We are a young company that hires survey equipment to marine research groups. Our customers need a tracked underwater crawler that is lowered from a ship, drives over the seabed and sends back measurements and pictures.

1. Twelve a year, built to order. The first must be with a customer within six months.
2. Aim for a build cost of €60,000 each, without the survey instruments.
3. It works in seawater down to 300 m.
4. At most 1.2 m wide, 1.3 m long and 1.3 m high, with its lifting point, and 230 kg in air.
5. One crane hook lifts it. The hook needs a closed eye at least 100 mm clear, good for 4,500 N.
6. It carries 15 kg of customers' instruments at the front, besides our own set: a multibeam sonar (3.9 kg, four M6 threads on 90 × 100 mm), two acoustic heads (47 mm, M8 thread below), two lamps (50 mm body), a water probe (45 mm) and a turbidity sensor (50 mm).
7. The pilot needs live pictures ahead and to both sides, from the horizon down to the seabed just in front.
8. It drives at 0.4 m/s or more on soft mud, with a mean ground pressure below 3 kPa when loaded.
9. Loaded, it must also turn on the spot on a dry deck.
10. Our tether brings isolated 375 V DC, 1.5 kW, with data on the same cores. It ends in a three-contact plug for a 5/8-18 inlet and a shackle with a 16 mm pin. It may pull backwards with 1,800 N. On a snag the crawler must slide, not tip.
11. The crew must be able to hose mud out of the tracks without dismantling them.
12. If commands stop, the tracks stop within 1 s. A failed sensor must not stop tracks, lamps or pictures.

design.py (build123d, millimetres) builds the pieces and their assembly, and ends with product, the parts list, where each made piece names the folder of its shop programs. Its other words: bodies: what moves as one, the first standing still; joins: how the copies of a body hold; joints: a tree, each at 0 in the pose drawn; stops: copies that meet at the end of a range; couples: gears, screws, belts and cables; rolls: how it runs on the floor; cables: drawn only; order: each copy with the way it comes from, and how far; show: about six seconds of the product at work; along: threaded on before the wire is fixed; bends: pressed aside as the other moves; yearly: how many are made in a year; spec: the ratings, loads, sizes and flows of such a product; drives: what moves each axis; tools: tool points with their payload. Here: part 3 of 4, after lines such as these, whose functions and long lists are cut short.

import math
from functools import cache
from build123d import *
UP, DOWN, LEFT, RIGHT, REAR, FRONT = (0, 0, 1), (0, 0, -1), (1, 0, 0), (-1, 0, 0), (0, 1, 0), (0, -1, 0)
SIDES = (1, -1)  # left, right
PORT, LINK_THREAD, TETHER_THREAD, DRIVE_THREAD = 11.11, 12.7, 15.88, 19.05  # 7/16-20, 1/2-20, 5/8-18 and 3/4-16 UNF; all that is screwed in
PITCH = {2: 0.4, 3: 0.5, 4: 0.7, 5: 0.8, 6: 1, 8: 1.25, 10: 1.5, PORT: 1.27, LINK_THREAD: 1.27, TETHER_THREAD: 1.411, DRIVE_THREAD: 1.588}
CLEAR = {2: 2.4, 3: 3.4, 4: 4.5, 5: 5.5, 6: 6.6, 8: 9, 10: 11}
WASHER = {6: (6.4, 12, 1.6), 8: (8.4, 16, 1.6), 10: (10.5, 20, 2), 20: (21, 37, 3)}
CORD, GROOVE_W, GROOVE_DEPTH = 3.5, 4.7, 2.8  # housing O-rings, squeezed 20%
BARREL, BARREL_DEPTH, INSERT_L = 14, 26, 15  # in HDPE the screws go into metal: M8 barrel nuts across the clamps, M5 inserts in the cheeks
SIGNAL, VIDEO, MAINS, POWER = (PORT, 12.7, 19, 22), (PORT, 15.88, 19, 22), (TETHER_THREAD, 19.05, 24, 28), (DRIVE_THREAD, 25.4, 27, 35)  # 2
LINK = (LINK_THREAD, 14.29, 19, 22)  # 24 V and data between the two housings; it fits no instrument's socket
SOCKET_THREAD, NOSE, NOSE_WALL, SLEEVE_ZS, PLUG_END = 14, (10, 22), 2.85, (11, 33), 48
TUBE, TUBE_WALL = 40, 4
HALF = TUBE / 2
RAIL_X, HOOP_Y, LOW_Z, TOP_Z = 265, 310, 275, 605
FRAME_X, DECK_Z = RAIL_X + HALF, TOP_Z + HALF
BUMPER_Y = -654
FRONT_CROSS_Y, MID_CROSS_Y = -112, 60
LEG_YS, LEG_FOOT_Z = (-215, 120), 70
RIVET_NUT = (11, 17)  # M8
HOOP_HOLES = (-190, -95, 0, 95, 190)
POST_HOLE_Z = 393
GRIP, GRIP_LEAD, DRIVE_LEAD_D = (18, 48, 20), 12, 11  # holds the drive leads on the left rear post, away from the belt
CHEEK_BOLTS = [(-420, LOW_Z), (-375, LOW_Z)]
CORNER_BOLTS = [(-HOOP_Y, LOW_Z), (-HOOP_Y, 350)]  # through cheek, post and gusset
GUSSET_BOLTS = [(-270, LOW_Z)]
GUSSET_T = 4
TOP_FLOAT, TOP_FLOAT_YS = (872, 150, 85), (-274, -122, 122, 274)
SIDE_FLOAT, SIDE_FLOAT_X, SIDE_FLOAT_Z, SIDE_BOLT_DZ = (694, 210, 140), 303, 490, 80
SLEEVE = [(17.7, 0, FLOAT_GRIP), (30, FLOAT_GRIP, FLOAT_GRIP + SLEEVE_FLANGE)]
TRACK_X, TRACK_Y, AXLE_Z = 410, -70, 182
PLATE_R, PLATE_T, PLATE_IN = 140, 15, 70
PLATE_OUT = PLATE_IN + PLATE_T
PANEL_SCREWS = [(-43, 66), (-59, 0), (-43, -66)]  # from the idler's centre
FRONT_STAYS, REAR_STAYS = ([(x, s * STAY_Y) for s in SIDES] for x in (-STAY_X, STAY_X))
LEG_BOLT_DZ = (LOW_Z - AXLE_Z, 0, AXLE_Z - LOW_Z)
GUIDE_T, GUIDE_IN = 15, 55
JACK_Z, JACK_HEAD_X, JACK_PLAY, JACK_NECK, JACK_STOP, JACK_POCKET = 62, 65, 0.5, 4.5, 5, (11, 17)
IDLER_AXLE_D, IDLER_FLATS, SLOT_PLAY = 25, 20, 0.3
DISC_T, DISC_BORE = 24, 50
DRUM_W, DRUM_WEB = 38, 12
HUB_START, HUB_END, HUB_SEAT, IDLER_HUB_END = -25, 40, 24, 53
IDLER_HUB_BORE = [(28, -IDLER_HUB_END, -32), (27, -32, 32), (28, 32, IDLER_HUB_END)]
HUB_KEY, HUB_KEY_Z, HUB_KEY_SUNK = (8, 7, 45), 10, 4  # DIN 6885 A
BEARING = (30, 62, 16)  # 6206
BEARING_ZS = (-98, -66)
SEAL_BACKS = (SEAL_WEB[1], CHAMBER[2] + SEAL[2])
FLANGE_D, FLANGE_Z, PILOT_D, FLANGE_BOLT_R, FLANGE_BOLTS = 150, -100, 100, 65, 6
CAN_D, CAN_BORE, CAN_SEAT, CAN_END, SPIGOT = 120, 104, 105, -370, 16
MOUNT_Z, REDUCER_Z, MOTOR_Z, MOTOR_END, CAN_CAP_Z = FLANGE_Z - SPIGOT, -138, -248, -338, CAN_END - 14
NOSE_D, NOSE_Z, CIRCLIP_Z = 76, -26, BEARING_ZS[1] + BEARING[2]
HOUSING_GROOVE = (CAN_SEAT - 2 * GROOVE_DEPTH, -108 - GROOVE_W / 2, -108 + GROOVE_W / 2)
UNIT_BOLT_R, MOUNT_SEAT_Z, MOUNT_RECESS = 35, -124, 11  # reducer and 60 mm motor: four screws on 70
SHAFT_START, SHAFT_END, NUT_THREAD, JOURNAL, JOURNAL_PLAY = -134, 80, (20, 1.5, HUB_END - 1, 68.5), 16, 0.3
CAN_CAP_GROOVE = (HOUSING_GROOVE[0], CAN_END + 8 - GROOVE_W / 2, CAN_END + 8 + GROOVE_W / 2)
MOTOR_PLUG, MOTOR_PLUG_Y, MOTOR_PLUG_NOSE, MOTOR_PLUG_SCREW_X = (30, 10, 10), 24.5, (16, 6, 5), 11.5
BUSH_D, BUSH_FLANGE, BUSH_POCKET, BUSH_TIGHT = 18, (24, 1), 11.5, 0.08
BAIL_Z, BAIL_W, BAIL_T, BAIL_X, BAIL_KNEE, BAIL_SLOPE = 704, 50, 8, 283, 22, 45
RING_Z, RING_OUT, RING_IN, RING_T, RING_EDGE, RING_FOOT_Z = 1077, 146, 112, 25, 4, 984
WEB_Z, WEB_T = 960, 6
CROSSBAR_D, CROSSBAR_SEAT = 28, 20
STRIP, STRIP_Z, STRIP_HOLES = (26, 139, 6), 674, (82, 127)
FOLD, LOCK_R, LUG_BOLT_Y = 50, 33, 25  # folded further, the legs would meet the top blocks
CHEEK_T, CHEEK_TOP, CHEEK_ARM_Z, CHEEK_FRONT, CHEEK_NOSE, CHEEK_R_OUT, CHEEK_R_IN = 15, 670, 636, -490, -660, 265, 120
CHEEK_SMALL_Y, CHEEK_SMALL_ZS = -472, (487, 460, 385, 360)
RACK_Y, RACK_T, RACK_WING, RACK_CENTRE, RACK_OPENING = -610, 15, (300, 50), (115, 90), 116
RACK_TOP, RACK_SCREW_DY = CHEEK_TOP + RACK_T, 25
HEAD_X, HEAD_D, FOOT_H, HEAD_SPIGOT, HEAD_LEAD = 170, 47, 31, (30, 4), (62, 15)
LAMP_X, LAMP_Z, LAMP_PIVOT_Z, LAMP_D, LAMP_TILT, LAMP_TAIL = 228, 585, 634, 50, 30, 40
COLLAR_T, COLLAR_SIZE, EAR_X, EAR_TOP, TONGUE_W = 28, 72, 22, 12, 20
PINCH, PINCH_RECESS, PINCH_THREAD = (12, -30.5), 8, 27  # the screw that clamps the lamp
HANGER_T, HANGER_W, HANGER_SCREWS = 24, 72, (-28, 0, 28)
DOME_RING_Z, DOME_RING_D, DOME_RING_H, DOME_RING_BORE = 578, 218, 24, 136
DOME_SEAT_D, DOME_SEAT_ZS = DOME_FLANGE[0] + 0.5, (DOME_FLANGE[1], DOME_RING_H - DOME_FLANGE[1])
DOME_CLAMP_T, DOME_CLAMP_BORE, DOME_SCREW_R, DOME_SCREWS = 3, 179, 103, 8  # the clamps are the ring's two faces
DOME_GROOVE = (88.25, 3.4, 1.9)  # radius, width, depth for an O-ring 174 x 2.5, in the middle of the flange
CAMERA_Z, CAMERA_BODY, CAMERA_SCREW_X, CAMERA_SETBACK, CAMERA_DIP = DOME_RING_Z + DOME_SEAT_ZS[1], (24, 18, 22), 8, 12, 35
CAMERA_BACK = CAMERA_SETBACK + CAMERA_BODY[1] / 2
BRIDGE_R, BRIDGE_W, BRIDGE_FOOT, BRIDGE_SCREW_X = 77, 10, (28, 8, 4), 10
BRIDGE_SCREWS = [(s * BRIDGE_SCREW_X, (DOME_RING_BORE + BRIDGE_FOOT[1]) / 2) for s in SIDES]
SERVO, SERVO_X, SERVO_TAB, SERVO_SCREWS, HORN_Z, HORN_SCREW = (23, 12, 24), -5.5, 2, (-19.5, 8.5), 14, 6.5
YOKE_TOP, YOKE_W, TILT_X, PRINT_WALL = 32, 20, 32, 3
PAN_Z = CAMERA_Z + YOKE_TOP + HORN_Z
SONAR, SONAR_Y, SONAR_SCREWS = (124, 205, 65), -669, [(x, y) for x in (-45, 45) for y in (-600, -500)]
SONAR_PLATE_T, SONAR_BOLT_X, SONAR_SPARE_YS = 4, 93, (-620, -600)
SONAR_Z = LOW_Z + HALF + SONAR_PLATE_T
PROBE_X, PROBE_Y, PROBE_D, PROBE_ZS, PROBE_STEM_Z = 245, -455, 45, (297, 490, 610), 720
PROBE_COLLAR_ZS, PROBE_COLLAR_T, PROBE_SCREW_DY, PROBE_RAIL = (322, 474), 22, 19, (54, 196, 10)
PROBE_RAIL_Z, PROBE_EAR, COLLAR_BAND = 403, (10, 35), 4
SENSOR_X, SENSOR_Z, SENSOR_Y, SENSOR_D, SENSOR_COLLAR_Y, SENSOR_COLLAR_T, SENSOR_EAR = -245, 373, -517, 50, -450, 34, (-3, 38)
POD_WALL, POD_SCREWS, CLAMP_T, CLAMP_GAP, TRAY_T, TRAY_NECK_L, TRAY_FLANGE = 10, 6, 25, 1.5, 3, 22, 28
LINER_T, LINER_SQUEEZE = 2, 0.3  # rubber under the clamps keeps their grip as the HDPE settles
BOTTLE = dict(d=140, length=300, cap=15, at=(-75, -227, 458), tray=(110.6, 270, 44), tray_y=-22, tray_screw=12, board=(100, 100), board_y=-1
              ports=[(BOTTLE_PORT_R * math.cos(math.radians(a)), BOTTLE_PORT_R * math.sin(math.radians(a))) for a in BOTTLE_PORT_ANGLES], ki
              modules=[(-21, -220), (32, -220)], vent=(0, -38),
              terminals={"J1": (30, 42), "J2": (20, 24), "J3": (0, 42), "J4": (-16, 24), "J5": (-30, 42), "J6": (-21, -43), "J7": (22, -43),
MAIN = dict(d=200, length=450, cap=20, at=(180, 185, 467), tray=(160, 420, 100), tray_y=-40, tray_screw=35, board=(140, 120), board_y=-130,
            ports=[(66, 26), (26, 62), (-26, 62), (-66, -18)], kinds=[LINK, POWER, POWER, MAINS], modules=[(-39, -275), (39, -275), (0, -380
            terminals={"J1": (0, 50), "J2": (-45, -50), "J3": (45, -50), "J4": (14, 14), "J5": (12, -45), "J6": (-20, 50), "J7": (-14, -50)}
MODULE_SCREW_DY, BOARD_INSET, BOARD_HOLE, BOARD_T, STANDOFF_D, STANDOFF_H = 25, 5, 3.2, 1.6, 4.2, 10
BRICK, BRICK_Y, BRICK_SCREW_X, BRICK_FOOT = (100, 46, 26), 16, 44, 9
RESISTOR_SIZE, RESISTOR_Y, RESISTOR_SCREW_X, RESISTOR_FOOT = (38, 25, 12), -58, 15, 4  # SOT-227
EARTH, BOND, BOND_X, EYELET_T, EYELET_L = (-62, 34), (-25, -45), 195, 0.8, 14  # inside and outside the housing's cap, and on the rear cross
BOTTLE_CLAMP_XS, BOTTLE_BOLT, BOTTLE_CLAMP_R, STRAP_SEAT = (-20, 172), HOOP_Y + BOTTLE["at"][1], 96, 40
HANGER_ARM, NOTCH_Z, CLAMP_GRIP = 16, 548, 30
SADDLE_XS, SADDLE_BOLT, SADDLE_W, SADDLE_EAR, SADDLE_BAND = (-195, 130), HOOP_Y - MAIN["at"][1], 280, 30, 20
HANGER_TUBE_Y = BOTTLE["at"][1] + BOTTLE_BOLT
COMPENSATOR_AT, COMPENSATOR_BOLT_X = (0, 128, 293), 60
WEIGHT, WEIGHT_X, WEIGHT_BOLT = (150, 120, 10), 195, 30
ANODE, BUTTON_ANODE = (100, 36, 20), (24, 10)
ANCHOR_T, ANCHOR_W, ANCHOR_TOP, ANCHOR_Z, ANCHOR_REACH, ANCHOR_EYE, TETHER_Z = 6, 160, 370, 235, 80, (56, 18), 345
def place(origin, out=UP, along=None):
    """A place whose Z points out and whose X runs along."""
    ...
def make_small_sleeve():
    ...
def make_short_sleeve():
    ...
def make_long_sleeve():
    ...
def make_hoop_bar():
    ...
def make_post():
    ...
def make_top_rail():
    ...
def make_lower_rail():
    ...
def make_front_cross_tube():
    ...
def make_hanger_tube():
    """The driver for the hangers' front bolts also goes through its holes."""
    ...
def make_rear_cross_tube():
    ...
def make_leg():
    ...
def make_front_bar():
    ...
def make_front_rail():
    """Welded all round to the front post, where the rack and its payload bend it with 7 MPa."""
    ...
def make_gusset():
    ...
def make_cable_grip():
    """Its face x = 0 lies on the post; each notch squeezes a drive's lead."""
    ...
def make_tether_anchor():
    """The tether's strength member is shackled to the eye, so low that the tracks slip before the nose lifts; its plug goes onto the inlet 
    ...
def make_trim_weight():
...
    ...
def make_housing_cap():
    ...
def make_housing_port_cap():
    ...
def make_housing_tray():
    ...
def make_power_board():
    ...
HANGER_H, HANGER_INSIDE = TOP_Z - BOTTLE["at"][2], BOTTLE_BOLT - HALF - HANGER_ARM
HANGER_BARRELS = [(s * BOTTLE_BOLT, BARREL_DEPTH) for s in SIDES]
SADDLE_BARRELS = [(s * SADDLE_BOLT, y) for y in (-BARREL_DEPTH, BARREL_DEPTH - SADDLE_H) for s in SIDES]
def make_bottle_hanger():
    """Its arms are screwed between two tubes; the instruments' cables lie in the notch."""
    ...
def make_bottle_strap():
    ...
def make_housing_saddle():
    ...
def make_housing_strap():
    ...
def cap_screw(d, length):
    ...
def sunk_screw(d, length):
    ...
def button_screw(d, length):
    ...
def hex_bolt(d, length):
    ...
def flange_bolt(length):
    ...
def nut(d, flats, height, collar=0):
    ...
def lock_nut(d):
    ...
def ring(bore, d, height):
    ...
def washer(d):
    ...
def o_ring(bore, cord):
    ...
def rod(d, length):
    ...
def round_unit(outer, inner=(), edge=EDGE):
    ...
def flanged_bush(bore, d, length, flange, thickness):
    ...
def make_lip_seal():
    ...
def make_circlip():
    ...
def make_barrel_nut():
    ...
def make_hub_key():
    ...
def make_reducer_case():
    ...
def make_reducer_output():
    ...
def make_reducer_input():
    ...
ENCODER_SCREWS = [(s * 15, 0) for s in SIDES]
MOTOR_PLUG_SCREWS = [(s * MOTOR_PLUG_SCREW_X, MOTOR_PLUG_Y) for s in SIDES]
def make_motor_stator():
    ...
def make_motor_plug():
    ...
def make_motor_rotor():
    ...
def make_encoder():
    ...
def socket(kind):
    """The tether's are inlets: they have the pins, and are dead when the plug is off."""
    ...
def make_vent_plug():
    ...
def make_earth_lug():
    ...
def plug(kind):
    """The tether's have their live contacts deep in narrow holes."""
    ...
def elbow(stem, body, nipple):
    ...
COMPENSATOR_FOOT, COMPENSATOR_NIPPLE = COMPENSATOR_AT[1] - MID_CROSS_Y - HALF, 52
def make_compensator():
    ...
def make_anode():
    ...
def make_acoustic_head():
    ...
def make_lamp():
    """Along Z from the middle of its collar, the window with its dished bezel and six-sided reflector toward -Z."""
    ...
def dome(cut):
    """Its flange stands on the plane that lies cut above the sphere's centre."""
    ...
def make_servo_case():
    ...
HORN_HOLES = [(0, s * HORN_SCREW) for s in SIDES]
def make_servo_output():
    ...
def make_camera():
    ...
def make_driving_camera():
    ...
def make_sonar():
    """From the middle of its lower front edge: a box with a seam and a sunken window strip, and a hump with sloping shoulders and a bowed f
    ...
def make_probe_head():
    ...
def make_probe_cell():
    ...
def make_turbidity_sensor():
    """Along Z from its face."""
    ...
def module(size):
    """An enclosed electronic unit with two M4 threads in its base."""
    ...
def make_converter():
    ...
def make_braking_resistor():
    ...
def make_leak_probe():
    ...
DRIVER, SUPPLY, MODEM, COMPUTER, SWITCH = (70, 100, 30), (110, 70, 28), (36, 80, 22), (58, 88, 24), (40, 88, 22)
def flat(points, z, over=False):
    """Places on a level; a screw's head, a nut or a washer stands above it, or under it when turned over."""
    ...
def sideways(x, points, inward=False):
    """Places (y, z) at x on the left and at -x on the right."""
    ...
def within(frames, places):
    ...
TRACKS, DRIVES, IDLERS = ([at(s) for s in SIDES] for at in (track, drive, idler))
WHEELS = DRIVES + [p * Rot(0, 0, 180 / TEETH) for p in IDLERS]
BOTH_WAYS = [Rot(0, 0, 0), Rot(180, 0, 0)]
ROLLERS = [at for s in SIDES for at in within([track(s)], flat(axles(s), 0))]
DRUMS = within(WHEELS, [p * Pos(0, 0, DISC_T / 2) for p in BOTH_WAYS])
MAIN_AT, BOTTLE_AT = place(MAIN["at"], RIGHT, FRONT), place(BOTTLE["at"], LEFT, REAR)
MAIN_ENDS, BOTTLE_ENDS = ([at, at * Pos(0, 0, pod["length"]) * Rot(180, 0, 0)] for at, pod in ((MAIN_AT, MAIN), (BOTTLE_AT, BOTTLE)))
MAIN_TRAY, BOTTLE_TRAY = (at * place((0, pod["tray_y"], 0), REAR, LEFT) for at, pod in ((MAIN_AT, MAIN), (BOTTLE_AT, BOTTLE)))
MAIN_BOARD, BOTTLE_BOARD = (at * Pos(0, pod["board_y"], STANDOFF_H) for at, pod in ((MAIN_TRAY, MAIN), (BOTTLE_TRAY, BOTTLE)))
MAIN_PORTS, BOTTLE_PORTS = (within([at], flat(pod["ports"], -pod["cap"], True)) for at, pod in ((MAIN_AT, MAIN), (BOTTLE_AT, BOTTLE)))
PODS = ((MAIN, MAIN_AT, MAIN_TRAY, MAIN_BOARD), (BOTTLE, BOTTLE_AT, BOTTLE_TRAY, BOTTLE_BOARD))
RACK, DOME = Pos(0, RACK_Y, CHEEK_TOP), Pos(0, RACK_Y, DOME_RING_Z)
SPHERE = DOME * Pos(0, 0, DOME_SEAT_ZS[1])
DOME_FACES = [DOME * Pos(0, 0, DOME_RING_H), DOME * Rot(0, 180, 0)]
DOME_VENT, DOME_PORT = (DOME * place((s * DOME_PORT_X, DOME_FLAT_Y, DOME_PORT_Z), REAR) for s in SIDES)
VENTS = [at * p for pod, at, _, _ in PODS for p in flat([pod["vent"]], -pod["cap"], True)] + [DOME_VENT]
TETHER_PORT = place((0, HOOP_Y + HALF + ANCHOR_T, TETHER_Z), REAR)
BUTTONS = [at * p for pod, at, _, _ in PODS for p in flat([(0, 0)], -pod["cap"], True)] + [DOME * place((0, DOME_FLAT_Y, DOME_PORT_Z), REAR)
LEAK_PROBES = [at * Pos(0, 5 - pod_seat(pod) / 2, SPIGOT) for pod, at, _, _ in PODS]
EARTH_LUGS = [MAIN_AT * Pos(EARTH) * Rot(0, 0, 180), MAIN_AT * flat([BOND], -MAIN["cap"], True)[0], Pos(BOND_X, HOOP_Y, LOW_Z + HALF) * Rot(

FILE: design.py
SADDLES, HANGERS = ([place((x - CLAMP_T / 2, *pod["at"][1:]), LEFT) for x in xs] for pod, xs in ((MAIN, SADDLE_XS), (BOTTLE, BOTTLE_CLAMP_XS)))
BLEEDS = within(DRIVES, [place(seat, (0, s, 0)) for seats in (BLEED_SEATS, FILL_SEATS) for s, seat in zip(SIDES, seats)])
CONNECTORS, OIL_ELBOWS = ([at * place((*port, CAN_CAP_Z), DOWN, (0, s, 0)) for s, at in zip(SIDES, DRIVES)] for port in (LEAD_PORT, OIL_PORT))
CAMERA = SPHERE * Rot(CAMERA_DIP, 0, 0)
SERVOS, HORNS = ([place((0, RACK_Y, PAN_Z), DOWN), at * place((TILT_X, 0, 0), RIGHT, DOWN)] for at in (SPHERE, CAMERA))
LAMPS = [place((s * LAMP_X, RACK_Y, LAMP_Z), REAR) for s in SIDES]
HEADS = [Pos(s * HEAD_X, RACK_Y, RACK_TOP + FOOT_H) for s in SIDES]
PROBE = Pos(PROBE_X, PROBE_Y, 0)
SENSOR_COLLAR = place((SENSOR_X, SENSOR_COLLAR_Y, SENSOR_Z), FRONT)
TOP_BOLTS = [Pos(x, y, DECK_Z) for y in TOP_FLOAT_YS for x, _ in TOP_FLOAT_BOLTS]
SIDE_BOLT_YZ = [(y, SIDE_FLOAT_Z + dz) for y, dz in SIDE_FLOAT_BOLTS]
FLOAT_BOLTS = TOP_BOLTS + sideways(SIDE_FLOAT_X, SIDE_BOLT_YZ)
RACK_BOLTS = [place((s * (RAIL_X - HALF - GUSSET_T * (p in CORNER_BOLTS)), *p), (-s, 0, 0)) for s in SIDES for p in CHEEK_BOLTS + CORNER_BOLTS]
LUG_BOLT_YZ = [(s * LUG_BOLT_Y, TOP_Z) for s in SIDES]
LEG_SCREW_YZ, RAIL_SCREW_YZ = [(y, AXLE_Z + dz) for y in LEG_YS for dz in LEG_BOLT_DZ[1:]], [(y, LOW_Z) for y in LEG_YS]
LOCK_YZ = [(0, BAIL_Z - LOCK_R)]
SADDLE_BOLTS = [(x, MAIN["at"][1] + s * SADDLE_BOLT) for x in SADDLE_XS for s in SIDES]
STRAP_BOLTS = [(x, BOTTLE["at"][1] + s * BOTTLE_BOLT) for x in BOTTLE_CLAMP_XS for s in SIDES]
HANGER_BOLTS = [place((x, BOTTLE["at"][1] - s * HANGER_INSIDE, TOP_Z), (0, s, 0)) for s in SIDES for x in BOTTLE_CLAMP_XS]
BACK_Y = HOOP_Y + HALF
WEIGHT_BOLT_XS = [s * WEIGHT_X + t * WEIGHT_BOLT for s in SIDES for t in SIDES]
ANODES = [place((s * HOOP_HOLES[-1], BACK_Y, TOP_Z), REAR) for s in SIDES] + [place((s * (WEIGHT_X - WEIGHT_BOLT), MID_CROSS_Y + HALF, LOW_Z), REAR) for s in SIDES]
SONAR_BOLTS = [(s * SONAR_BOLT_X, BUMPER_Y) for s in SIDES]
WEIGHT_BOLTS = [place((x, BACK_Y, LOW_Z), REAR) for x in WEIGHT_BOLT_XS]
ANCHOR_BOLTS, COMPENSATOR_BOLTS = ([place((s * COMPENSATOR_BOLT_X, y + HALF, LOW_Z), REAR) for s in SIDES] for y in (HOOP_Y, MID_CROSS_Y))
GRIP_BOLT = place((RAIL_X, HOOP_Y - HALF, POST_HOLE_Z), FRONT)
LINK_PORTS, SIGNAL_PORTS, VIDEO_PORTS = [MAIN_PORTS[0], BOTTLE_PORTS[0]], BOTTLE_PORTS[1:2] + BOTTLE_PORTS[3:], [BOTTLE_PORTS[2], DOME_PORT]
MODEM_AT = MAIN_TRAY * Pos(0, 0, TRAY_T) * Location(MAIN["modules"][3][:2], MAIN["modules"][3][2])
SLEEVED = WEIGHT_BOLTS + COMPENSATOR_BOLTS + ANCHOR_BOLTS + ANODES + sideways(RAIL_X - HALF, GUSSET_BOLTS, True) + flat(SONAR_BOLTS, LOW_Z + HALF)
BAIL_FOOT = (BAIL_X - BAIL_T / 2 / math.sin(math.radians(BAIL_SLOPE)), BAIL_Z + BAIL_KNEE)
W6, W8, W10 = (WASHER[d][2] for d in (6, 8, 10))
OVER = Rot(180, 0, 0)


def copies(piece, places):
    return [p * piece for p in places]


def raised(places, z, over=False):
    return within(places, flat([(0, 0)], z, over))


if __name__ == "__main__":
    assembly = Compound(children=[
        *copies(make_lower_rail(), [place((s * RAIL_X, 0, LOW_Z), (0, 0, s), REAR) for s in SIDES]),  # Lower rail
        *copies(make_top_rail(), [place((s * RAIL_X, 0, TOP_Z), UP, (0, -s, 0)) for s in SIDES]),  # Top rail
        *copies(make_post(), [place((s * RAIL_X, y, 0), (0, s, 0), UP) for y in (-HOOP_Y, HOOP_Y) for s in SIDES]),  # Post
        *copies(make_hoop_bar(), [place((0, y, TOP_Z), FRONT) for y in (-HOOP_Y, HOOP_Y)]),  # Hoop bar
        Pos(0, FRONT_CROSS_Y, LOW_Z) * make_front_cross_tube(),  # Front cross tube-1
        Pos(0, HANGER_TUBE_Y, TOP_Z) * make_hanger_tube(),  # Hanger tube-1
        *copies(make_rear_cross_tube(), [Pos(0, y, LOW_Z) for y in (MID_CROSS_Y, HOOP_Y)]),  # Rear cross tube
        *copies(make_leg(), [place((s * (FRAME_X + HALF), y, 0), (0, s, 0), UP) for s in SIDES for y in LEG_YS]),  # Leg
        place((0, BUMPER_Y, LOW_Z), DOWN) * make_front_bar(),  # Front bar-1
        *copies(make_front_rail(), [place((s * RAIL_X, 0, LOW_Z), (0, 0, s), FRONT) for s in SIDES]),  # Front rail
        *copies(make_gusset(), [place((x, 0, 0), LEFT) for x in (RAIL_X - HALF - GUSSET_T, HALF - RAIL_X)]),  # Gusset
        *copies(make_cheek(), [place((x, 0, 0), LEFT) for x in (FRAME_X, -FRAME_X - CHEEK_T)]),  # Cheek
        *copies(make_cheek_sleeve(), sideways(RAIL_X - HALF + TUBE_WALL, CHEEK_BOLTS + CORNER_BOLTS)),  # Cheek sleeve
        *copies(washer(8), RACK_BOLTS),  # Rack washer
        *copies(button_screw(8, 25), raised(RACK_BOLTS, W8)),  # Rack bolt
        *copies(button_screw(8, 55), sideways(RAIL_X - HALF - GUSSET_T, GUSSET_BOLTS, True)),  # Gusset bolt
        *copies(lock_nut(8), sideways(FRAME_X, GUSSET_BOLTS)),  # Gusset nut

        *copies(make_belt(), TRACKS),  # Belt
        *copies(make_inner_plate(), raised(TRACKS, -PLATE_OUT)),  # Inner plate
        *copies(make_outer_plate(), raised(TRACKS, PLATE_IN)),  # Outer plate

        *copies(make_nose_panel(), within(TRACKS, raised(BOTH_WAYS, PLATE_IN))),  # Nose panel
        *copies(sunk_screw(5, 25), within(within(IDLERS, BOTH_WAYS), flat(PANEL_SCREWS, PLATE_OUT))),  # Panel screw
        *copies(make_idler_guide(), within(IDLERS, raised(BOTH_WAYS, GUIDE_IN))),  # Idler guide
        *copies(make_idler_axle(), IDLERS),  # Idler axle
        *copies(hex_bolt(8, 80), within(IDLERS, [place((JACK_HEAD_X, 0, s * JACK_Z), LEFT) for s in SIDES])),  # Jack bolt
        *copies(make_front_stay(), within(TRACKS, flat(FRONT_STAYS, 0))),  # Front stay
        *copies(make_rear_stay(), within(TRACKS, flat(REAR_STAYS, 0))),  # Rear stay
        *copies(sunk_screw(10, 35), within(TRACKS, flat(FRONT_STAYS + REAR_STAYS, -PLATE_OUT, True))),  # Inner stay screw
        *copies(sunk_screw(10, 35), within(TRACKS, flat(FRONT_STAYS + REAR_STAYS, PLATE_OUT))),  # Outer stay screw
        *copies(make_roller_axle(), ROLLERS),  # Roller axle
        *copies(make_roller(), ROLLERS),  # Roller
        *copies(sunk_screw(10, 35), raised(ROLLERS, -PLATE_OUT, True)),  # Axle screw
        *copies(make_small_sleeve(), within(SLEEVED, [Rot(0, 90, 0)])),  # Small sleeve
        *copies(make_short_sleeve(), within(sideways(FRAME_X, LEG_SCREW_YZ) + sideways(RAIL_X - HALF, LUG_BOLT_YZ), [Rot(0, -90, 0)])),  # Short sleeve
        *copies(make_long_sleeve(), within(sideways(RAIL_X - HALF, RAIL_SCREW_YZ), [Rot(0, -90, 0)])),  # Long sleeve
        *copies(washer(10), sideways(FRAME_X, LEG_SCREW_YZ, True)),  # Leg washer
        *copies(cap_screw(10, 55), sideways(FRAME_X - W10, LEG_SCREW_YZ, True)),  # Leg screw
        *copies(washer(10), sideways(RAIL_X - HALF, RAIL_SCREW_YZ, True)),  # Rail washer
        *copies(cap_screw(10, 95), sideways(RAIL_X - HALF - W10, RAIL_SCREW_YZ, True)),  # Rail screw

        *copies(make_toothed_disc(), raised(WHEELS, -DISC_T / 2)),  # Toothed disc
        *copies(make_drum(), DRUMS),  # Drum
        *copies(washer(6), within(DRUMS, flat(DRUM_HOLES, DRUM_WEB))),  # Drum washer
        *copies(cap_screw(6, 60), within(DRUMS[::2], flat(DRUM_HOLES, DRUM_WEB + W6))),  # Drum bolt
        *copies(lock_nut(6), within(DRUMS[1::2], flat(DRUM_HOLES, DRUM_WEB + W6))),  # Drum nut
        *copies(make_drive_hub(), WHEELS[:2]),  # Drive hub
        *copies(make_idler_hub(), WHEELS[2:]),  # Idler hub
        *copies(make_hub_sleeve(), within(WHEELS, flat(HUB_HOLES, -DISC_T / 2))),  # Hub sleeve
        *copies(washer(8), within(WHEELS, flat(HUB_HOLES, -DISC_T / 2, True))),  # Hub washer
        *copies(cap_screw(8, 35), within(WHEELS, flat(HUB_HOLES, -DISC_T / 2 - W8, True))),  # Hub screw
        *copies(flanged_bush(IDLER_AXLE_D + 0.1, IDLER_HUB_BORE[0][0], 20, 35, 1.5), within(WHEELS[2:], raised(BOTH_WAYS, IDLER_HUB_END))),  # Idler bush
        *copies(flanged_bush(JOURNAL, BUSH_D, 11, *BUSH_FLANGE), raised(DRIVES, PLATE_IN, True)),  # Shaft bush

        *copies(make_bearing_housing(), DRIVES),  # Bearing housing
        *copies(cap_screw(8, 30), within(DRIVES, flat(FLANGE_HOLES, -PLATE_IN))),  # Flange screw
        *copies(make_output_shaft(), DRIVES),  # Output shaft
        *copies(round_unit([(42, 0, BEARING[2])], [(BEARING[0], 0, BEARING[2])], 0.8), within(DRIVES, [Pos(0, 0, z) for z in BEARING_ZS])),  # Bearing inner ring
        *copies(round_unit([(BEARING[1], 0, BEARING[2])], [(42.1, 0, BEARING[2])], 0.8), within(DRIVES, [Pos(0, 0, z) for z in BEARING_ZS])),  # Bearing outer ring
        *copies(make_bearing_spacer(), DRIVES),  # Bearing spacer
        *copies(make_outer_spacer(), DRIVES),  # Outer spacer
        *copies(make_circlip(), raised(DRIVES, CIRCLIP_Z + 0.05)),  # Circlip
        *copies(make_lip_seal(), within(DRIVES, [Pos(0, 0, z) * OVER for z in SEAL_BACKS])),  # Lip seal
        *copies(make_hub_key(), within(DRIVES, [Pos(KEY_SEAT_X, 0, HUB_KEY_Z)])),  # Hub key
        *copies(washer(20), raised(DRIVES, HUB_END)),  # Shaft washer
        *copies(lock_nut(20), raised(DRIVES, HUB_END + WASHER[20][2])),  # Shaft nut
        *copies(make_reducer_mount(), DRIVES),  # Reducer mount
        *copies(cap_screw(5, 35), within(DRIVES, flat(MOUNT_HOLES, REDUCER_Z, True))),  # Mount screw
        *copies(make_reducer_case(), DRIVES),  # Reducer case
        *copies(make_reducer_output(), DRIVES),  # Reducer output
        *copies(make_reducer_input(), DRIVES),  # Reducer input
        *copies(cap_screw(6, 25), within(DRIVES, flat(UNIT_HOLES, MOUNT_SEAT_Z))),  # Reducer screw
        *copies(make_motor_stator(), DRIVES),  # Motor stator
        *copies(make_motor_rotor(), DRIVES),  # Motor rotor
        *copies(cap_screw(5, 16), within(DRIVES, flat(UNIT_HOLES, MOTOR_Z - 8, True))),  # Motor screw
        *copies(round_unit([(6, 0, 2.5)], edge=0.1), raised(DRIVES, MOTOR_END - 4, True)),  # Encoder magnet
        *copies(make_encoder(), raised(DRIVES, MOTOR_END)),  # Encoder
        *copies(cap_screw(3, 16), within(DRIVES, flat(ENCODER_SCREWS, MOTOR_END - 11, True))),  # Encoder screw
        *copies(make_motor_plug(), raised(DRIVES, MOTOR_END)),  # Motor plug
        *copies(cap_screw(3, 16), within(DRIVES, flat(MOTOR_PLUG_SCREWS, MOTOR_END - MOTOR_PLUG[2], True))),  # Plug screw
        *copies(make_drive_can(), DRIVES),  # Drive can
        *copies(make_can_cap(), DRIVES),  # Can cap
        *copies(o_ring(99, CORD), within(DRIVES, [Pos(0, 0, sum(g[1:]) / 2) for g in (HOUSING_GROOVE, CAN_CAP_GROOVE)])),  # Can O-ring
        *copies(rod(6, 306), within(DRIVES, flat(TIE_HOLES, -PLATE_OUT - 2))),  # Tie rod
        *copies(lock_nut(6), within(DRIVES, flat(TIE_HOLES, CAN_CAP_Z, True))),  # Tie nut
        *copies(elbow(DRIVE_THREAD, 32, 16), CONNECTORS),  # Drive connector
        *copies(elbow(PORT, 22, 11), OIL_ELBOWS),  # Oil elbow
        *copies(ring(6.7, 11, 1), BLEEDS),  # Bleed seal
        *copies(hex_bolt(6, 8), raised(BLEEDS, 1)),  # Bleed screw
        Pos(COMPENSATOR_AT) * make_compensator(),  # Compensator-1
        *copies(cap_screw(8, 55), raised(COMPENSATOR_BOLTS, -TUBE, True)),  # Compensator screw

        MAIN_AT * make_housing_tube(),  # Housing tube-1
        MAIN_ENDS[0] * make_housing_port_cap(),  # Housing port cap-1
        MAIN_ENDS[1] * make_housing_cap(),  # Housing cap-1
        *copies(o_ring(176, CORD), raised(MAIN_ENDS, SPIGOT / 2)),  # Housing O-ring
        *copies(cap_screw(4, 30), within(MAIN_ENDS, flat(pod_screws(MAIN), -MAIN["cap"], True))),  # Housing screw
        MAIN_TRAY * make_housing_tray(),  # Housing tray-1
        MAIN_BOARD * make_power_board(),  # Power board-1
        MAIN_AT * Pos(0, BRICK_Y) * make_converter(),  # Tether converter-1
        *copies(cap_screw(4, 16), within([MAIN_AT], flat(BRICK_SCREWS, BRICK_FOOT))),  # Converter screw
        MAIN_AT * Pos(0, RESISTOR_Y) * make_braking_resistor(),  # Braking resistor-1
        *copies(cap_screw(4, 10), within([MAIN_AT], flat(RESISTOR_SCREWS, RESISTOR_FOOT))),  # Resistor screw
        *copies(make_earth_lug(), EARTH_LUGS[:1]),  # Earth lug
        *copies(make_earth_lug(), EARTH_LUGS[1:]),  # Bond lug
        *copies(cap_screw(4, 8), raised(EARTH_LUGS[:2], EYELET_T)),  # Earth screw
        *copies(cap_screw(4, 50), raised(EARTH_LUGS[2:], EYELET_T)),  # Bond bolt
        *copies(lock_nut(4), raised(EARTH_LUGS[2:], -TUBE, True)),  # Bond nut
        *copies(module(DRIVER), within([MAIN_TRAY], flat(MAIN["modules"][:2], TRAY_T))),  # Motor driver
        MAIN_TRAY * Pos(*MAIN["modules"][2], TRAY_T) * module(SUPPLY),  # Instrument supply-1
        MODEM_AT * module(MODEM),  # Tether modem-1
        *copies(ring(MAIN["d"], MAIN["d"] + 2 * LINER_T, CLAMP_T), SADDLES),  # Housing liner
        *copies(make_housing_saddle(), SADDLES),  # Housing saddle
        *copies(make_barrel_nut(), within(SADDLES, flat(SADDLE_BARRELS, 0)) + within(HANGERS, flat(HANGER_BARRELS, 0))),  # Barrel nut
        *copies(make_housing_strap(), SADDLES),  # Housing strap
        *copies(cap_screw(8, TUBE + CLAMP_GRIP), flat(SADDLE_BOLTS, LOW_Z - HALF, True)),  # Saddle bolt
        *copies(flange_bolt(SADDLE_EAR + CLAMP_GRIP), flat(SADDLE_BOLTS, MAIN["at"][2] + SADDLE_EAR)),  # Saddle screw
        BOTTLE_AT * make_bottle_tube(),  # Bottle tube-1
        BOTTLE_ENDS[0] * make_bottle_port_cap(),  # Bottle port cap-1
        BOTTLE_ENDS[1] * make_bottle_cap(),  # Bottle cap-1
        *copies(o_ring(116, CORD), raised(BOTTLE_ENDS, SPIGOT / 2)),  # Bottle O-ring
        *copies(cap_screw(4, 25), within(BOTTLE_ENDS, flat(pod_screws(BOTTLE), -BOTTLE["cap"], True))),  # Bottle screw
        BOTTLE_TRAY * make_bottle_tray(),  # Bottle tray-1
        BOTTLE_BOARD * make_instrument_board(),  # Instrument board-1
        BOTTLE_TRAY * Pos(*BOTTLE["modules"][0], TRAY_T) * module(COMPUTER),  # Computer-1
        BOTTLE_TRAY * Pos(*BOTTLE["modules"][1], TRAY_T) * module(SWITCH),  # Network switch-1
        *copies(cap_screw(4, 10), [at * p for pod, at, _, _ in PODS for p in flat(tray_screws(pod), TRAY_T)]),  # Tray screw
        *copies(cap_screw(4, 10), [at * p for pod, _, at, _ in PODS for p in flat(module_screws(pod), 0, True)]),  # Module screw
        *copies(ring(3, STANDOFF_D, STANDOFF_H), [at * p for pod, _, _, at in PODS for p in flat(board_holes(pod), -STANDOFF_H)]),  # Standoff
        *copies(cap_screw(3, 8), [at * p for pod, _, _, at in PODS for p in flat(board_holes(pod), BOARD_T)]),  # Board screw
        *copies(make_leak_probe(), LEAK_PROBES),  # Leak probe
        *copies(ring(BOTTLE["d"], BOTTLE["d"] + 2 * LINER_T, CLAMP_T), HANGERS),  # Bottle liner
        *copies(make_bottle_hanger(), HANGERS),  # Bottle hanger
        *copies(washer(8), HANGER_BOLTS),  # Hanger washer
        *copies(ring(8, RIVET_NUT[0] + BUSH_TIGHT, RIVET_NUT[1]), raised(HANGER_BOLTS[:2], -HANGER_ARM, True)),  # Rivet nut
        *copies(cap_screw(8, 35), raised(HANGER_BOLTS[:2], W8)),  # Front hanger bolt
        *copies(cap_screw(8, 70), raised(HANGER_BOLTS[2:], -HANGER_ARM - TUBE, True)),  # Rear hanger bolt
        *copies(lock_nut(8), raised(HANGER_BOLTS[2:], W8)),  # Hanger nut
        *copies(make_bottle_strap(), HANGERS),  # Bottle strap
        *copies(flange_bolt(STRAP_SEAT + CLAMP_GRIP), flat(STRAP_BOLTS, BOTTLE["at"][2] - STRAP_SEAT, True)),  # Strap screw
        *copies(socket(LINK), LINK_PORTS),  # Link socket
        *copies(socket(SIGNAL), SIGNAL_PORTS),  # Socket
        *copies(socket(VIDEO), VIDEO_PORTS),  # Camera socket
        *copies(socket(POWER), MAIN_PORTS[1:3]),  # Drive socket
        MAIN_PORTS[3] * socket(MAINS),  # Tether inlet-1
        GRIP_BOLT * place((0, -GRIP[2] / 2, 0), REAR, DOWN) * make_cable_grip(),  # Cable grip-1
        *copies(cap_screw(8, 70), raised([GRIP_BOLT], GRIP[0])),  # Grip bolt
        *copies(lock_nut(8), raised([GRIP_BOLT], -TUBE, True)),  # Grip nut
        *copies(make_vent_plug(), VENTS),  # Vent plug
        *copies(plug(LINK), LINK_PORTS),  # Link plug
        *copies(plug(SIGNAL), SIGNAL_PORTS + raised(LAMPS, LAMP_TAIL)),  # Plug
        *copies(plug(VIDEO), VIDEO_PORTS),  # Camera plug
        *copies(plug(POWER), MAIN_PORTS[1:3]),  # Drive plug
        *copies(plug(MAINS), [MAIN_PORTS[3], TETHER_PORT]),  # Tether plug
        *copies(round_unit([(BUTTON_ANODE[0], 0, BUTTON_ANODE[1])], [(CLEAR[4], 0, BUTTON_ANODE[1])]), BUTTONS),  # Button anode
        *copies(cap_screw(4, 16), raised(BUTTONS, BUTTON_ANODE[1])),  # Button screw

        RACK * make_sensor_plate(),  # Sensor plate-1
        *copies(ring(5, 8, INSERT_L), within([RACK], flat(RACK_END_SCREWS, -INSERT_L))),  # Cheek insert
        *copies(sunk_screw(5, RACK_T + INSERT_L), within([RACK], flat(RACK_END_SCREWS, RACK_T))),  # Plate screw
        *copies(make_head_foot(), raised(HEADS, -FOOT_H)),  # Head foot
        *copies(make_acoustic_head(), HEADS),  # Acoustic head
        *copies(cap_screw(8, 55), raised(HEADS, -FOOT_H - RACK_T, True)),  # Head screw
        *copies(make_lamp_hanger(), [place((s * LAMP_X, RACK_Y + HANGER_T / 2, LAMP_PIVOT_Z), FRONT) for s in SIDES]),  # Lamp hanger
        *copies(sunk_screw(5, 25), within([RACK], flat(RACK_LAMP_SCREWS, RACK_T))),  # Hanger screw
        *copies(make_lamp_collar(), [place((s * LAMP_X, RACK_Y + COLLAR_T / 2, LAMP_Z), FRONT) for s in SIDES]),  # Lamp collar
        *copies(make_lamp(), LAMPS),  # Lamp
        *copies(cap_screw(4, 25), [place((s * LAMP_X + PINCH[0], RACK_Y, LAMP_Z + PINCH[1]), LEFT) for s in SIDES]),  # Pinch screw
        *copies(cap_screw(6, 55), [place((s * LAMP_X - EAR_X - W6, RACK_Y, LAMP_PIVOT_Z), RIGHT) for s in SIDES]),  # Lamp bolt
        *copies(washer(6), [place((s * LAMP_X + t * EAR_X, RACK_Y, LAMP_PIVOT_Z), (t, 0, 0)) for s in SIDES for t in SIDES]),  # Lamp washer
        *copies(lock_nut(6), [place((s * LAMP_X + EAR_X + W6, RACK_Y, LAMP_PIVOT_Z), LEFT) for s in SIDES]),  # Lamp nut
        DOME * make_dome_ring(),  # Dome ring-1
        *copies(make_dome_clamp(), DOME_FACES),  # Dome clamp
        *copies(sunk_screw(3, 10), within(DOME_FACES, flat(DOME_HOLES, DOME_CLAMP_T))),  # Dome clamp screw
        *copies(make_dome_post(), within([DOME], flat(DOME_POSTS, DOME_RING_H + DOME_CLAMP_T))),  # Dome post
        *copies(sunk_screw(5, 25), within([RACK], flat(DOME_POSTS, RACK_T))),  # Post screw
        *copies(cap_screw(5, 40), within([DOME], flat(DOME_POSTS, -DOME_CLAMP_T, True))),  # Dome screw
        SPHERE * dome(0),  # Upper dome-1
        SPHERE * OVER * dome(DOME_SEAT_ZS[1] - DOME_SEAT_ZS[0]),  # Lower dome-1
        *copies(o_ring(174, 2.5), [DOME * Pos(0, 0, z + s * DOME_GROOVE[2] / 2) for s, z in zip(SIDES, DOME_SEAT_ZS)]),  # Dome O-ring
        SPHERE * make_camera_bridge(),  # Camera bridge-1
        *copies(cap_screw(3, 10), within([SPHERE], flat(BRIDGE_SCREWS, BRIDGE_FOOT[2]))),  # Bridge screw
        *copies(make_servo_case(), SERVOS),  # Servo case
        *copies(make_servo_output(), HORNS),  # Servo output
        *copies(cap_screw(2, 5), within(SERVOS, flat([(x, 0) for x in SERVO_SCREWS], -SERVO_TAB - PRINT_WALL, True))),  # Servo screw
        *copies(cap_screw(2, 6), within(HORNS, flat(HORN_HOLES, HORN_Z + PRINT_WALL))),  # Horn screw
        SPHERE * make_camera_yoke(),  # Camera yoke-1
        CAMERA * make_camera_cradle(),  # Camera cradle-1
        CAMERA * Pos(0, CAMERA_BACK, 0) * make_camera(),  # Camera-1
        SPHERE * DRIVING_SEAT * make_driving_camera(),  # Driving camera-1
        *copies(cap_screw(2, 6), [CAMERA * place((s * CAMERA_SCREW_X, CAMERA_BACK + PRINT_WALL, 0), REAR) for s in SIDES] + within([SPHERE], DRIVING_SCREWS)),  # Camera screw
        Pos(0, 0, LOW_Z + HALF) * make_sonar_plate(),  # Sonar plate-1
        Pos(0, SONAR_Y, SONAR_Z) * make_sonar(),  # Sonar-1
        *copies(button_screw(6, 12), flat(SONAR_SCREWS, LOW_Z + HALF, True)),  # Sonar screw
        *copies(button_screw(6, 55), flat(SONAR_BOLTS, SONAR_Z)),  # Sonar bolt
        *copies(lock_nut(6), flat(SONAR_BOLTS, LOW_Z - HALF, True)),  # Sonar nut
        place((FRAME_X - PROBE_RAIL[2], 0, 0), LEFT) * make_probe_rail(),  # Probe rail-1
        *copies(make_probe_collar(), [PROBE * Pos(0, 0, z - PROBE_COLLAR_T / 2) for z in PROBE_COLLAR_ZS]),  # Probe collar
        *copies(sunk_screw(4, 20), [place((FRAME_X, PROBE_Y + s * PROBE_SCREW_DY, z), LEFT) for z in PROBE_COLLAR_ZS for s in SIDES]),  # Collar screw
        *copies(cap_screw(4, 20), [PROBE * place((-PROBE_EAR[0], PROBE_EAR[1], z), RIGHT) for z in PROBE_COLLAR_ZS]),  # Probe clamp screw
        PROBE * round_unit([(PROBE_D, *PROBE_ZS[:2])], [(30, PROBE_ZS[1] - 12, PROBE_ZS[1])], 1.5),  # Probe housing-1
        PROBE * make_probe_head(),  # Probe head-1
        PROBE * make_probe_cell(),  # Probe cell-1
        PROBE * Pos(0, 0, PROBE_STEM_Z) * make_intake_tube(),  # Intake tube-1
        *copies(button_screw(5, 25), sideways(FRAME_X + CHEEK_T, [(CHEEK_SMALL_Y, z) for z in CHEEK_SMALL_ZS])[:4]),  # Cheek screw
        *copies(button_screw(5, 25), sideways(FRAME_X + CHEEK_T, [(CHEEK_SMALL_Y, z) for z in CHEEK_SMALL_ZS[2:]])[2:]),  # Cheek screw
        SENSOR_COLLAR * make_sensor_collar(),  # Sensor collar-1
        SENSOR_COLLAR * place((*SENSOR_EAR, SENSOR_COLLAR_T / 2), LEFT) * cap_screw(5, 25),  # Sensor clamp screw-1
        place((SENSOR_X, SENSOR_Y, SENSOR_Z), REAR) * make_turbidity_sensor(),  # Turbidity sensor-1

        *copies(make_bail_lug(), [place((x, 0, BAIL_Z), LEFT) for x in (FRAME_X, -FRAME_X - BAIL_T)]),  # Bail lug
        *copies(hex_bolt(10, 65), sideways(FRAME_X + BAIL_T, LUG_BOLT_YZ)),  # Lug bolt
        *copies(washer(10), sideways(RAIL_X - HALF, LUG_BOLT_YZ, True)),  # Lug washer
        *copies(lock_nut(10), sideways(RAIL_X - HALF - W10, LUG_BOLT_YZ, True)),  # Lug nut
        *copies(flanged_bush(JOURNAL, BUSH_D, BAIL_T, *BUSH_FLANGE), sideways(FRAME_X, [(0, BAIL_Z)], True)),  # Bail bush
        place((0, 0, BAIL_Z), LEFT) * make_crossbar(),  # Crossbar-1
        *copies(make_bail_end(), [place((x, 0, BAIL_Z), LEFT) for x in (BAIL_X - BAIL_T, -BAIL_X)]),  # Bail end
        *copies(make_bail_leg(), [place((s * BAIL_FOOT[0], 0, BAIL_FOOT[1]), (0, s, 0), (-s, 0, 1)) for s in SIDES]),  # Bail leg
        place((-RING_T / 2, 0, RING_Z), LEFT) * make_lifting_ring(),  # Lifting ring-1
        place((0, WEB_T / 2, 0), FRONT) * make_bail_web(),  # Bail web-1
        place((0, -CROSSBAR_D / 2, STRIP_Z), FRONT) * make_bail_strip(),  # Bail strip-1
        *copies(ring(8.4, 24, FRAME_X - BAIL_X), sideways(BAIL_X, LOCK_YZ)),  # Friction washer
        *copies(washer(8), sideways(FRAME_X + BAIL_T, LOCK_YZ)),  # Lock washer
        *copies(button_screw(8, 20), sideways(FRAME_X + BAIL_T + W8, LOCK_YZ)),  # Lock screw

        *copies(make_top_float(), [Pos(0, y, DECK_Z) for y in TOP_FLOAT_YS]),  # Top float
        *copies(make_side_float(), sideways(SIDE_FLOAT_X, [(0, SIDE_FLOAT_Z)])),  # Side float

        *copies(make_float_spacer(), sideways(FRAME_X, SIDE_BOLT_YZ)),  # Float spacer
        *copies(make_float_sleeve(), FLOAT_BOLTS),  # Float sleeve
        *copies(cap_screw(10, 110), raised(FLOAT_BOLTS[:8], SLEEVE[1][2])),  # Top float bolt
        *copies(cap_screw(10, 130), raised(FLOAT_BOLTS[8:], SLEEVE[1][2])),  # Side float bolt
        *copies(lock_nut(10), raised(TOP_BOLTS, -TUBE, True) + sideways(RAIL_X - HALF, SIDE_BOLT_YZ, True)),  # Float nut

        Pos(0, BACK_Y, ANCHOR_Z) * make_tether_anchor(),  # Tether anchor-1
        *copies(cap_screw(8, 60), raised(ANCHOR_BOLTS, ANCHOR_T)),  # Anchor bolt
        *copies(lock_nut(8), raised(ANCHOR_BOLTS, -TUBE, True)),  # Anchor nut
        TETHER_PORT * socket(MAINS),  # Tether socket-1
        TETHER_PORT * Pos(0, 0, -ANCHOR_T) * OVER * nut(TETHER_THREAD, 24, 7),  # Socket nut-1
        *copies(make_trim_weight(), [place((s * WEIGHT_X, BACK_Y, LOW_Z), REAR) for s in SIDES]),  # Trim weight
        *copies(cap_screw(8, 65), raised(WEIGHT_BOLTS, WEIGHT[2])),  # Weight bolt
        *copies(lock_nut(8), raised(WEIGHT_BOLTS, -TUBE, True)),  # Weight nut
        *copies(make_anode(), ANODES),  # Anode
        *copies(cap_screw(8, 70), raised(ANODES, ANODE[2])),  # Anode bolt
        *copies(lock_nut(8), raised(ANODES, -TUBE, True)),  # Anode nut
    ])


# ---- The product ----

AL, AL_SHEET, STEEL, ALLOY, POM, PE = "aluminium 6061-T6", "aluminium 5052-H32", "stainless steel 316", "alloy steel 42CrMo4", "acetal (POM)", "HDPE"
SILVER, BLACK, BLACK_PE, BRIGHT, PALE = "#d4d2cf paint", "#38383b anodised", "#302e33 plastic", "stainless steel", "#c9c9c6 plastic"


def made(material, finish, *names, **more):
    return {name: {"folder": name.lower().replace(" ", "_"), "material": material, "finish": finish, **more} for name in names}


def standard(name, *names, **more):
    return {n: {"bought": name, **more} for n in names}


def fastener(name, *names, material=STEEL, finish=BRIGHT):
    return standard(name, *names, material=material, finish=finish)


def unit(name, finish, material, grams, *threads, **more):
    return {"bought": name, "finish": finish, "material": material, "grams": grams, **({"threads": sum(threads, [])} if threads else {}), **more}


def thread(d, points, start, end, male=False, pitch=None):
    return [{"male": male, "d": d, "pitch": pitch or PITCH[d], "from": [x, y, start], "to": [x, y, end]} for x, y in points]


def cross_thread(d, points, depth):
    """Tapped holes that run along +Y from points (x, y, z)."""
    return [{"male": False, "d": d, "pitch": PITCH[d], "from": [x, y, z], "to": [x, y + depth, z]} for x, y, z in points]


def socket_unit(name, kind, grams):
    return unit(f"keyed wet-mate bulkhead {name}, with face seal", BRIGHT, STEEL, grams, thread(kind[0], AXIS, 0, -SOCKET_THREAD, True), thread(kind[1], AXIS, *NOSE[::-1], True, PITCH[PORT]))


def plug_unit(name, kind, grams):
    return unit(f"keyed wet-mate plug with locking sleeve, {name}", "#a3202c plastic", POM, grams, thread(kind[1], AXIS, SLEEVE_ZS[0], NOSE[1], False, PITCH[PORT]))


def named(name, *numbers):
    return [f"{name}-{n}" for n in numbers]


def lot(name, count, k=0):
    """The k-th lot of count copies."""
    return named(name, *range(k * count + 1, (k + 1) * count + 1))


def put(names, way=None, travel=60, **more):
    return {"put": [names] if isinstance(names, str) else names, **({"from": list(way), "travel": travel} if way else {}), **more}


def group(name, *steps):
    return {"group": name, "steps": list(steps)}


def joined(how, first, others):
    return [[first, other, how] for other in others]


def paired(how, firsts, seconds):
    return [[a, b, how] for a, b in zip(firsts, seconds)]


def lead(d, *corners, first="frame", last="frame", tied=("frame", 0), finish="black rubber"):
    """A cable along straight runs between corners, which are rounded to 3.3 diameters. tied: a body, and how many corners before the end go with it."""
    corners = [Vector(c) for c in corners]
    ways = [(b - a).normalized() for a, b in zip(corners, corners[1:])]
    bodies = ["frame"] * (len(corners) - 2 - tied[1]) + [tied[0]] * tied[1]
    stations = [(corners[0], ways[0], first)]
    for corner, before, after, body in zip(corners[1:], ways, ways[1:], bodies):
        back = 3.3 * d * math.tan(math.radians(before.get_angle(after)) / 2)
        stations += [(corner - before * back, before, body), (corner + after * back, after, body)]
    stations.append((corners[-1], ways[-1], last))
    stations = [s for k, s in enumerate(stations) if k in (0, len(stations) - 1) or min((s[0] - stations[n][0]).length for n in (k - 1, -1)) > 2]
    return {"d": d, "finish": finish, "through": [[b, [round(v, 1) for v in p], [round(v, 3) for v in w]] for p, w, b in stations]}


AXIS, NAMES, BOTH = [(0, 0)], ("left", "right"), (1, 2)
REDUCER = "planetary reducer, frame 80, three stages, 100:1, 120 N m (190 peak)"
MOTOR = "brushless motor, frame 60, 48 V 400 W, 3000 rpm, 1.27 N m, with Hall sensors, thermal protector and one socket for these and an encoder"
MICRO_SERVO = "micro servo, metal gears, 5 V, 0.2 N m, with horn"
CTD = "conductivity, temperature and depth probe 24 V 1 W"

PIECES = {
    **made(AL, SILVER, "Lower rail", "Top rail", "Post", "Hoop bar", "Front cross tube", "Rear cross tube", "Hanger tube", "Leg", "Front bar", "Front rail", "Gusset", "Sonar plate"),
    **made(AL, "aluminium", "Housing tube", "Housing cap", "Housing port cap", "Bottle tube", "Bottle cap", "Bottle port cap", "Head foot", "Reducer mount",
           "Small sleeve", "Short sleeve", "Long sleeve", "Cheek sleeve", "Front stay", "Rear stay"),
    **made(AL, BLACK, "Inner plate", "Outer plate", "Idler guide", "Sensor plate", "Lamp hanger", "Dome ring", "Dome clamp", "Dome post", "Drive can", "Can cap"),
    **made(AL, BLACK, "Bearing housing", threads=thread(6, TIE_HOLES, FLANGE_Z, -PLATE_OUT)),
    **made(AL_SHEET, "aluminium", "Housing tray", "Bottle tray"),
    **made(STEEL, BRIGHT, "Idler axle", "Roller axle", "Drive hub", "Idler hub", "Hub sleeve", "Output shaft", "Bearing spacer", "Outer spacer", "Bail lug", "Crossbar", "Bail end", "Bail leg",
           "Lifting ring", "Bail web", "Bail strip", "Tether anchor", "Trim weight"),
    **made(STEEL, "black paint", "Intake tube"),
    **made(PE, BLACK_PE, "Cheek", "Nose panel"),
    **made(PE, "#55555a plastic", "Bottle hanger", "Bottle strap", "Housing saddle", "Housing strap", "Cable grip"),
    **made(POM, PALE, "Float sleeve", "Float spacer", "Probe rail", "Probe collar", "Sensor collar"),
    **made(POM, "#38383b plastic", "Toothed disc", "Drum", "Roller", "Lamp collar"),
    **made("PA12", PALE, "Camera bridge", "Camera yoke", "Camera cradle"),
    **made("foam", "#f7f230 paint", "Top float", "Side float"),
    **made("FR4", "green", "Power board", "Instrument board"),
    **fastener("ISO4762 M2x5", "Servo screw"), **fastener("ISO4762 M2x6", "Horn screw", "Camera screw"),
    **fastener("ISO4762 M3x8", "Board screw"), **fastener("ISO4762 M3x10", "Bridge screw"), **fastener("ISO4762 M3x16", "Encoder screw", "Plug screw"),
    **fastener("ISO4762 M4x8", "Earth screw"), **fastener("ISO4762 M4x10", "Tray screw", "Module screw", "Resistor screw"), **fastener("ISO4762 M4x16", "Converter screw", "Button screw"),
    **fastener("ISO4762 M4x20", "Probe clamp screw"), **fastener("ISO4762 M4x25", "Bottle screw", "Pinch screw"), **fastener("ISO4762 M4x30", "Housing screw"), **fastener("ISO4762 M4x50", "Bond bolt"),
    **fastener("ISO4762 M5x16", "Motor screw"), **fastener("ISO4762 M5x25", "Sensor clamp screw"),
    **fastener("ISO4762 M6x55", "Lamp bolt"), **fastener("ISO4762 M6x60", "Drum bolt"),
    # These lie in the drives' oil and hold the reducers' torque by friction: class 12.9, the M5 tightened to 8 N m and the M6 to 12.5
    **fastener("ISO4762 M5x35", "Mount screw", material=ALLOY, finish="blackened steel"), **fastener("ISO4762 M6x25", "Reducer screw", material=ALLOY, finish="blackened steel"),
    **fastener("ISO4762 M8x30", "Flange screw"), **fastener("ISO4762 M8x35", "Hub screw", "Front hanger bolt"), **fastener("ISO4762 M8x55", "Head screw", "Compensator screw"),
    **fastener("ISO4762 M8x60", "Anchor bolt"), **fastener("ISO4762 M8x65", "Weight bolt"), **fastener("ISO4762 M8x70", "Rear hanger bolt", "Anode bolt", "Saddle bolt", "Grip bolt"),
    **fastener("ISO4762 M10x55", "Leg screw"), **fastener("ISO4762 M10x95", "Rail screw"), **fastener("ISO4762 M10x110", "Top float bolt"), **fastener("ISO4762 M10x130", "Side float bolt"),
    **fastener("ISO10642 M4x20", "Collar screw"), **fastener("ISO10642 M5x25", "Panel screw", "Hanger screw", "Post screw", finish="blackened steel"),
    **fastener("ISO10642 M3x10", "Dome clamp screw", finish="blackened steel"), **fastener("ISO10642 M5x30", "Plate screw", finish="blackened steel"), **fastener("ISO4762 M5x40", "Dome screw"),
    **fastener("ISO10642 M10x35", "Inner stay screw", "Outer stay screw", "Axle screw", finish="blackened steel"),
    **fastener("ISO7380 M5x25", "Cheek screw", finish="blackened steel"), **fastener("ISO7380 M6x12", "Sonar screw"), **fastener("ISO7380 M6x55", "Sonar bolt"),
    **fastener("ISO7380 M8x20", "Lock screw"), **fastener("ISO7380 M8x55", "Gusset bolt"), **fastener("ISO7380 M8x25", "Rack bolt"),
    **fastener("ISO4017 M6x8", "Bleed screw"), **fastener("ISO4017 M8x80", "Jack bolt"), **fastener("ISO4017 M10x65", "Lug bolt"), **fastener("ROD M6x306", "Tie rod"),
    **fastener("ISO10511 M20x1.5", "Shaft nut"),
    **fastener("ISO10511 M4", "Bond nut"), **fastener("ISO7040 M6", "Tie nut", "Lamp nut", "Sonar nut", "Drum nut"), **fastener("ISO7040 M10", "Lug nut", "Float nut"),
    **fastener("ISO7040 M8", "Gusset nut", "Hanger nut", "Anchor nut", "Weight nut", "Anode nut", "Grip nut"),
    **fastener("ISO7089 M6", "Drum washer", "Lamp washer"), **fastener("ISO7089 M8", "Rack washer", "Hub washer", "Hanger washer", "Lock washer"),
    **fastener("ISO7089 M10", "Leg washer", "Rail washer", "Lug washer"), **fastener("ISO7089 M20", "Shaft washer"),
    **standard("STANDOFF M3x10", "Standoff"), **standard("MAGNET 6x2.5", "Encoder magnet"),
    **standard("ORING 99x3.5", "Can O-ring", material="rubber NBR"), **standard("ORING 176x3.5", "Housing O-ring", material="rubber NBR"),
    **standard("ORING 116x3.5", "Bottle O-ring", material="rubber NBR"), **standard("ORING 174x2.5", "Dome O-ring", material="rubber NBR"),
    "Belt": unit("endless rubber track 180 x 57 x 40 with aramid cords, fabric-lined windows and guide lugs", "#424242 rubber", "rubber NR", 11300),
    "Barrel nut": unit("barrel nut M8, 14 x 25", BRIGHT, STEEL, 25, cross_thread(8, [(0, -BARREL / 2, CLAMP_T / 2)], BARREL)),
    "Cheek insert": unit("screw-in threaded insert M5 in M8 x 15", BRIGHT, STEEL, 3, thread(5, AXIS, INSERT_L, 0), thread(8, AXIS, INSERT_L, 0, True)),
    "Housing liner": unit("self-adhesive rubber strip 25 x 2, 635 long", "black rubber", "rubber EPDM", 37),
    "Bottle liner": unit("self-adhesive rubber strip 25 x 2, 445 long", "black rubber", "rubber EPDM", 26),
    "Saddle screw": unit("hexagon flange bolt DIN 6921 M8 x 60", BRIGHT, STEEL, 32, thread(8, AXIS, 0, -SADDLE_EAR - CLAMP_GRIP, True)),
    "Strap screw": unit("hexagon flange bolt DIN 6921 M8 x 70", BRIGHT, STEEL, 36, thread(8, AXIS, 0, -STRAP_SEAT - CLAMP_GRIP, True)),
    "Friction washer": unit("polyamide washer DIN 9021, 8.4 x 24 x 2", "white plastic", "PA6", 0.9),
    "Rivet nut": unit("knurled blind rivet nut M8 with flush head", BRIGHT, STEEL, 6, thread(8, AXIS, 7, RIVET_NUT[1])),
    "Bleed seal": unit("bonded seal M6, 6.7 x 11 x 1", BRIGHT, STEEL, 0.5),
    "Vent plug": unit("blanking plug 7/16-20 with an O-ring in the face of its head", BRIGHT, STEEL, 19, thread(PORT, AXIS, 0, -SOCKET_THREAD, True)),
    "Earth lug": unit("crimp ring terminal M4 for 1.5 mm2", "tin", "copper", 1),
    "Bond lug": unit("sealed crimp ring terminal M4 for 4 mm2", BRIGHT, STEEL, 1),
    "Idler bush": unit("flanged polymer plain bearing 25 x 28 x 21.5", "grey plastic", POM, 5),
    "Shaft bush": unit("flanged polymer plain bearing 16 x 18 x 12", "grey plastic", POM, 1.2),
    "Bail bush": unit("flanged polymer plain bearing 16 x 18 x 9", "grey plastic", POM, 1),
    "Bearing inner ring": unit("ball bearing 6206, 30 x 62 x 16", "steel", "bearing steel 100Cr6", 70),
    "Bearing outer ring": unit("ball bearing 6206, 30 x 62 x 16", "steel", "bearing steel 100Cr6", 130),
    "Circlip": unit("circlip DIN 471 30 x 1.5", "blackened steel", "spring steel", 3, flexible=True),
    "Lip seal": unit("rotary shaft seal 30 x 47 x 7 for 5 bar, with dust lip and stainless spring", "black rubber", "rubber NBR", 12),
    "Hub key": unit("parallel key DIN 6885 A 8 x 7 x 45", BRIGHT, STEEL, 19),
    "Reducer case": unit(REDUCER, "steel", "steel C45", 1900, thread(6, UNIT_HOLES, REDUCER_Z, REDUCER_Z - 14), thread(5, UNIT_HOLES, MOTOR_Z, MOTOR_Z + 12)),
    "Reducer output": unit(REDUCER, "steel", "alloy steel 42CrMo4", 1050),
    "Reducer input": unit(REDUCER, "steel", "alloy steel 42CrMo4", 150),
    "Motor stator": unit(MOTOR, "black paint", AL, 1000, thread(3, ENCODER_SCREWS + MOTOR_PLUG_SCREWS, MOTOR_END, MOTOR_END + 8)),
    "Motor rotor": unit(MOTOR, "steel", "steel C45", 400),
    "Encoder": unit("magnetic encoder 5 V, 12 bit, potted for oil", "black plastic", "PBT-GF30", 20),
    "Motor plug": unit("keyed screw-down motor plug, 12 contacts, 15 A", "black plastic", "PBT-GF30", 8),
    "Drive connector": unit("right-angle bulkhead connector 3/4-16, 12 contacts, 15 A, with face seal and moulded lead", "black plastic", STEEL, 150, thread(DRIVE_THREAD, AXIS, 0, -SOCKET_THREAD, True)),
    "Oil elbow": unit("banjo elbow 7/16-20 with bonded face seals, for push-lock hose", BRIGHT, STEEL, 60, thread(PORT, AXIS, 0, -SOCKET_THREAD, True)),
    "Compensator": unit("spring-loaded oil compensator 0.4 l, 0.5 bar", "grey plastic", POM, 1400,
                        cross_thread(8, [(s * COMPENSATOR_BOLT_X, -COMPENSATOR_FOOT, LOW_Z - COMPENSATOR_AT[2]) for s in SIDES], 18)),
    "Socket": socket_unit("socket 7/16-20, 8 contacts, 5 A", SIGNAL, 40),
    "Link socket": socket_unit("socket 1/2-20, 12 contacts, 5 A", LINK, 48),
    "Camera socket": socket_unit("socket 7/16-20, 8 contacts, 5 A, wide nose", VIDEO, 45),
    "Drive socket": socket_unit("socket 3/4-16, 12 contacts, 15 A", POWER, 110),
    "Tether inlet": socket_unit("inlet 5/8-18, 3 shrouded pins, 600 V 10 A", MAINS, 70),
    "Tether socket": socket_unit("inlet 5/8-18 on a moulded lead, 3 shrouded pins, 600 V 10 A", MAINS, 70),
    "Socket nut": unit("jam nut 5/8-18", BRIGHT, STEEL, 16, thread(TETHER_THREAD, AXIS, 0, 7)),
    "Plug": plug_unit("8 pins, 5 A", SIGNAL, 25),
    "Link plug": plug_unit("12 pins, 5 A", LINK, 28),
    "Camera plug": plug_unit("8 pins, 5 A, wide nose", VIDEO, 25),
    "Drive plug": plug_unit("12 pins, 15 A", POWER, 60),
    "Tether plug": plug_unit("3 touch-proof female contacts, 600 V 10 A", MAINS, 40),
    "Braking resistor": unit("thick-film braking resistor 3.9 ohm 200 W, SOT-227, with thermal fuse", "black plastic", AL, 30),
    "Leak probe": unit("self-adhesive leak probe with two-core lead", "green", "FR4", 1),
    "Tether converter": unit("isolated converter 375 V to 48 V 1500 W with input fuse and thermal cut-out, baseplate cooled", "black plastic", AL, 350),
    "Motor driver": unit("brushless motor driver 48 V 15 A, CAN, with encoder input and a relay that shorts the windings when it is off", "blue paint", AL, 300, thread(4, [(0, s * MODULE_SCREW_DY) for s in SIDES], 0, 8)),
    "Instrument supply": unit("converter 48 V to 24 V 150 W", "aluminium", AL, 380, thread(4, [(0, s * MODULE_SCREW_DY) for s in SIDES], 0, 8)),
    "Tether modem": unit("Ethernet power-line modem 24 V 3 W for lines to 400 V DC, with two line fuses, Y1 coupling capacitors and a 4 kV isolating transformer", "grey plastic", "PC V0", 90,
                         thread(4, [(0, s * MODULE_SCREW_DY) for s in SIDES], 0, 8)),
    "Computer": unit("control computer 24 V 8 W with inertial unit, CAN and four isolated RS-485 ports", "black paint", AL, 180, thread(4, [(0, s * MODULE_SCREW_DY) for s in SIDES], 0, 8)),
    "Network switch": unit("Ethernet switch, five ports, 24 V 2 W", "grey paint", AL, 100, thread(4, [(0, s * MODULE_SCREW_DY) for s in SIDES], 0, 8)),
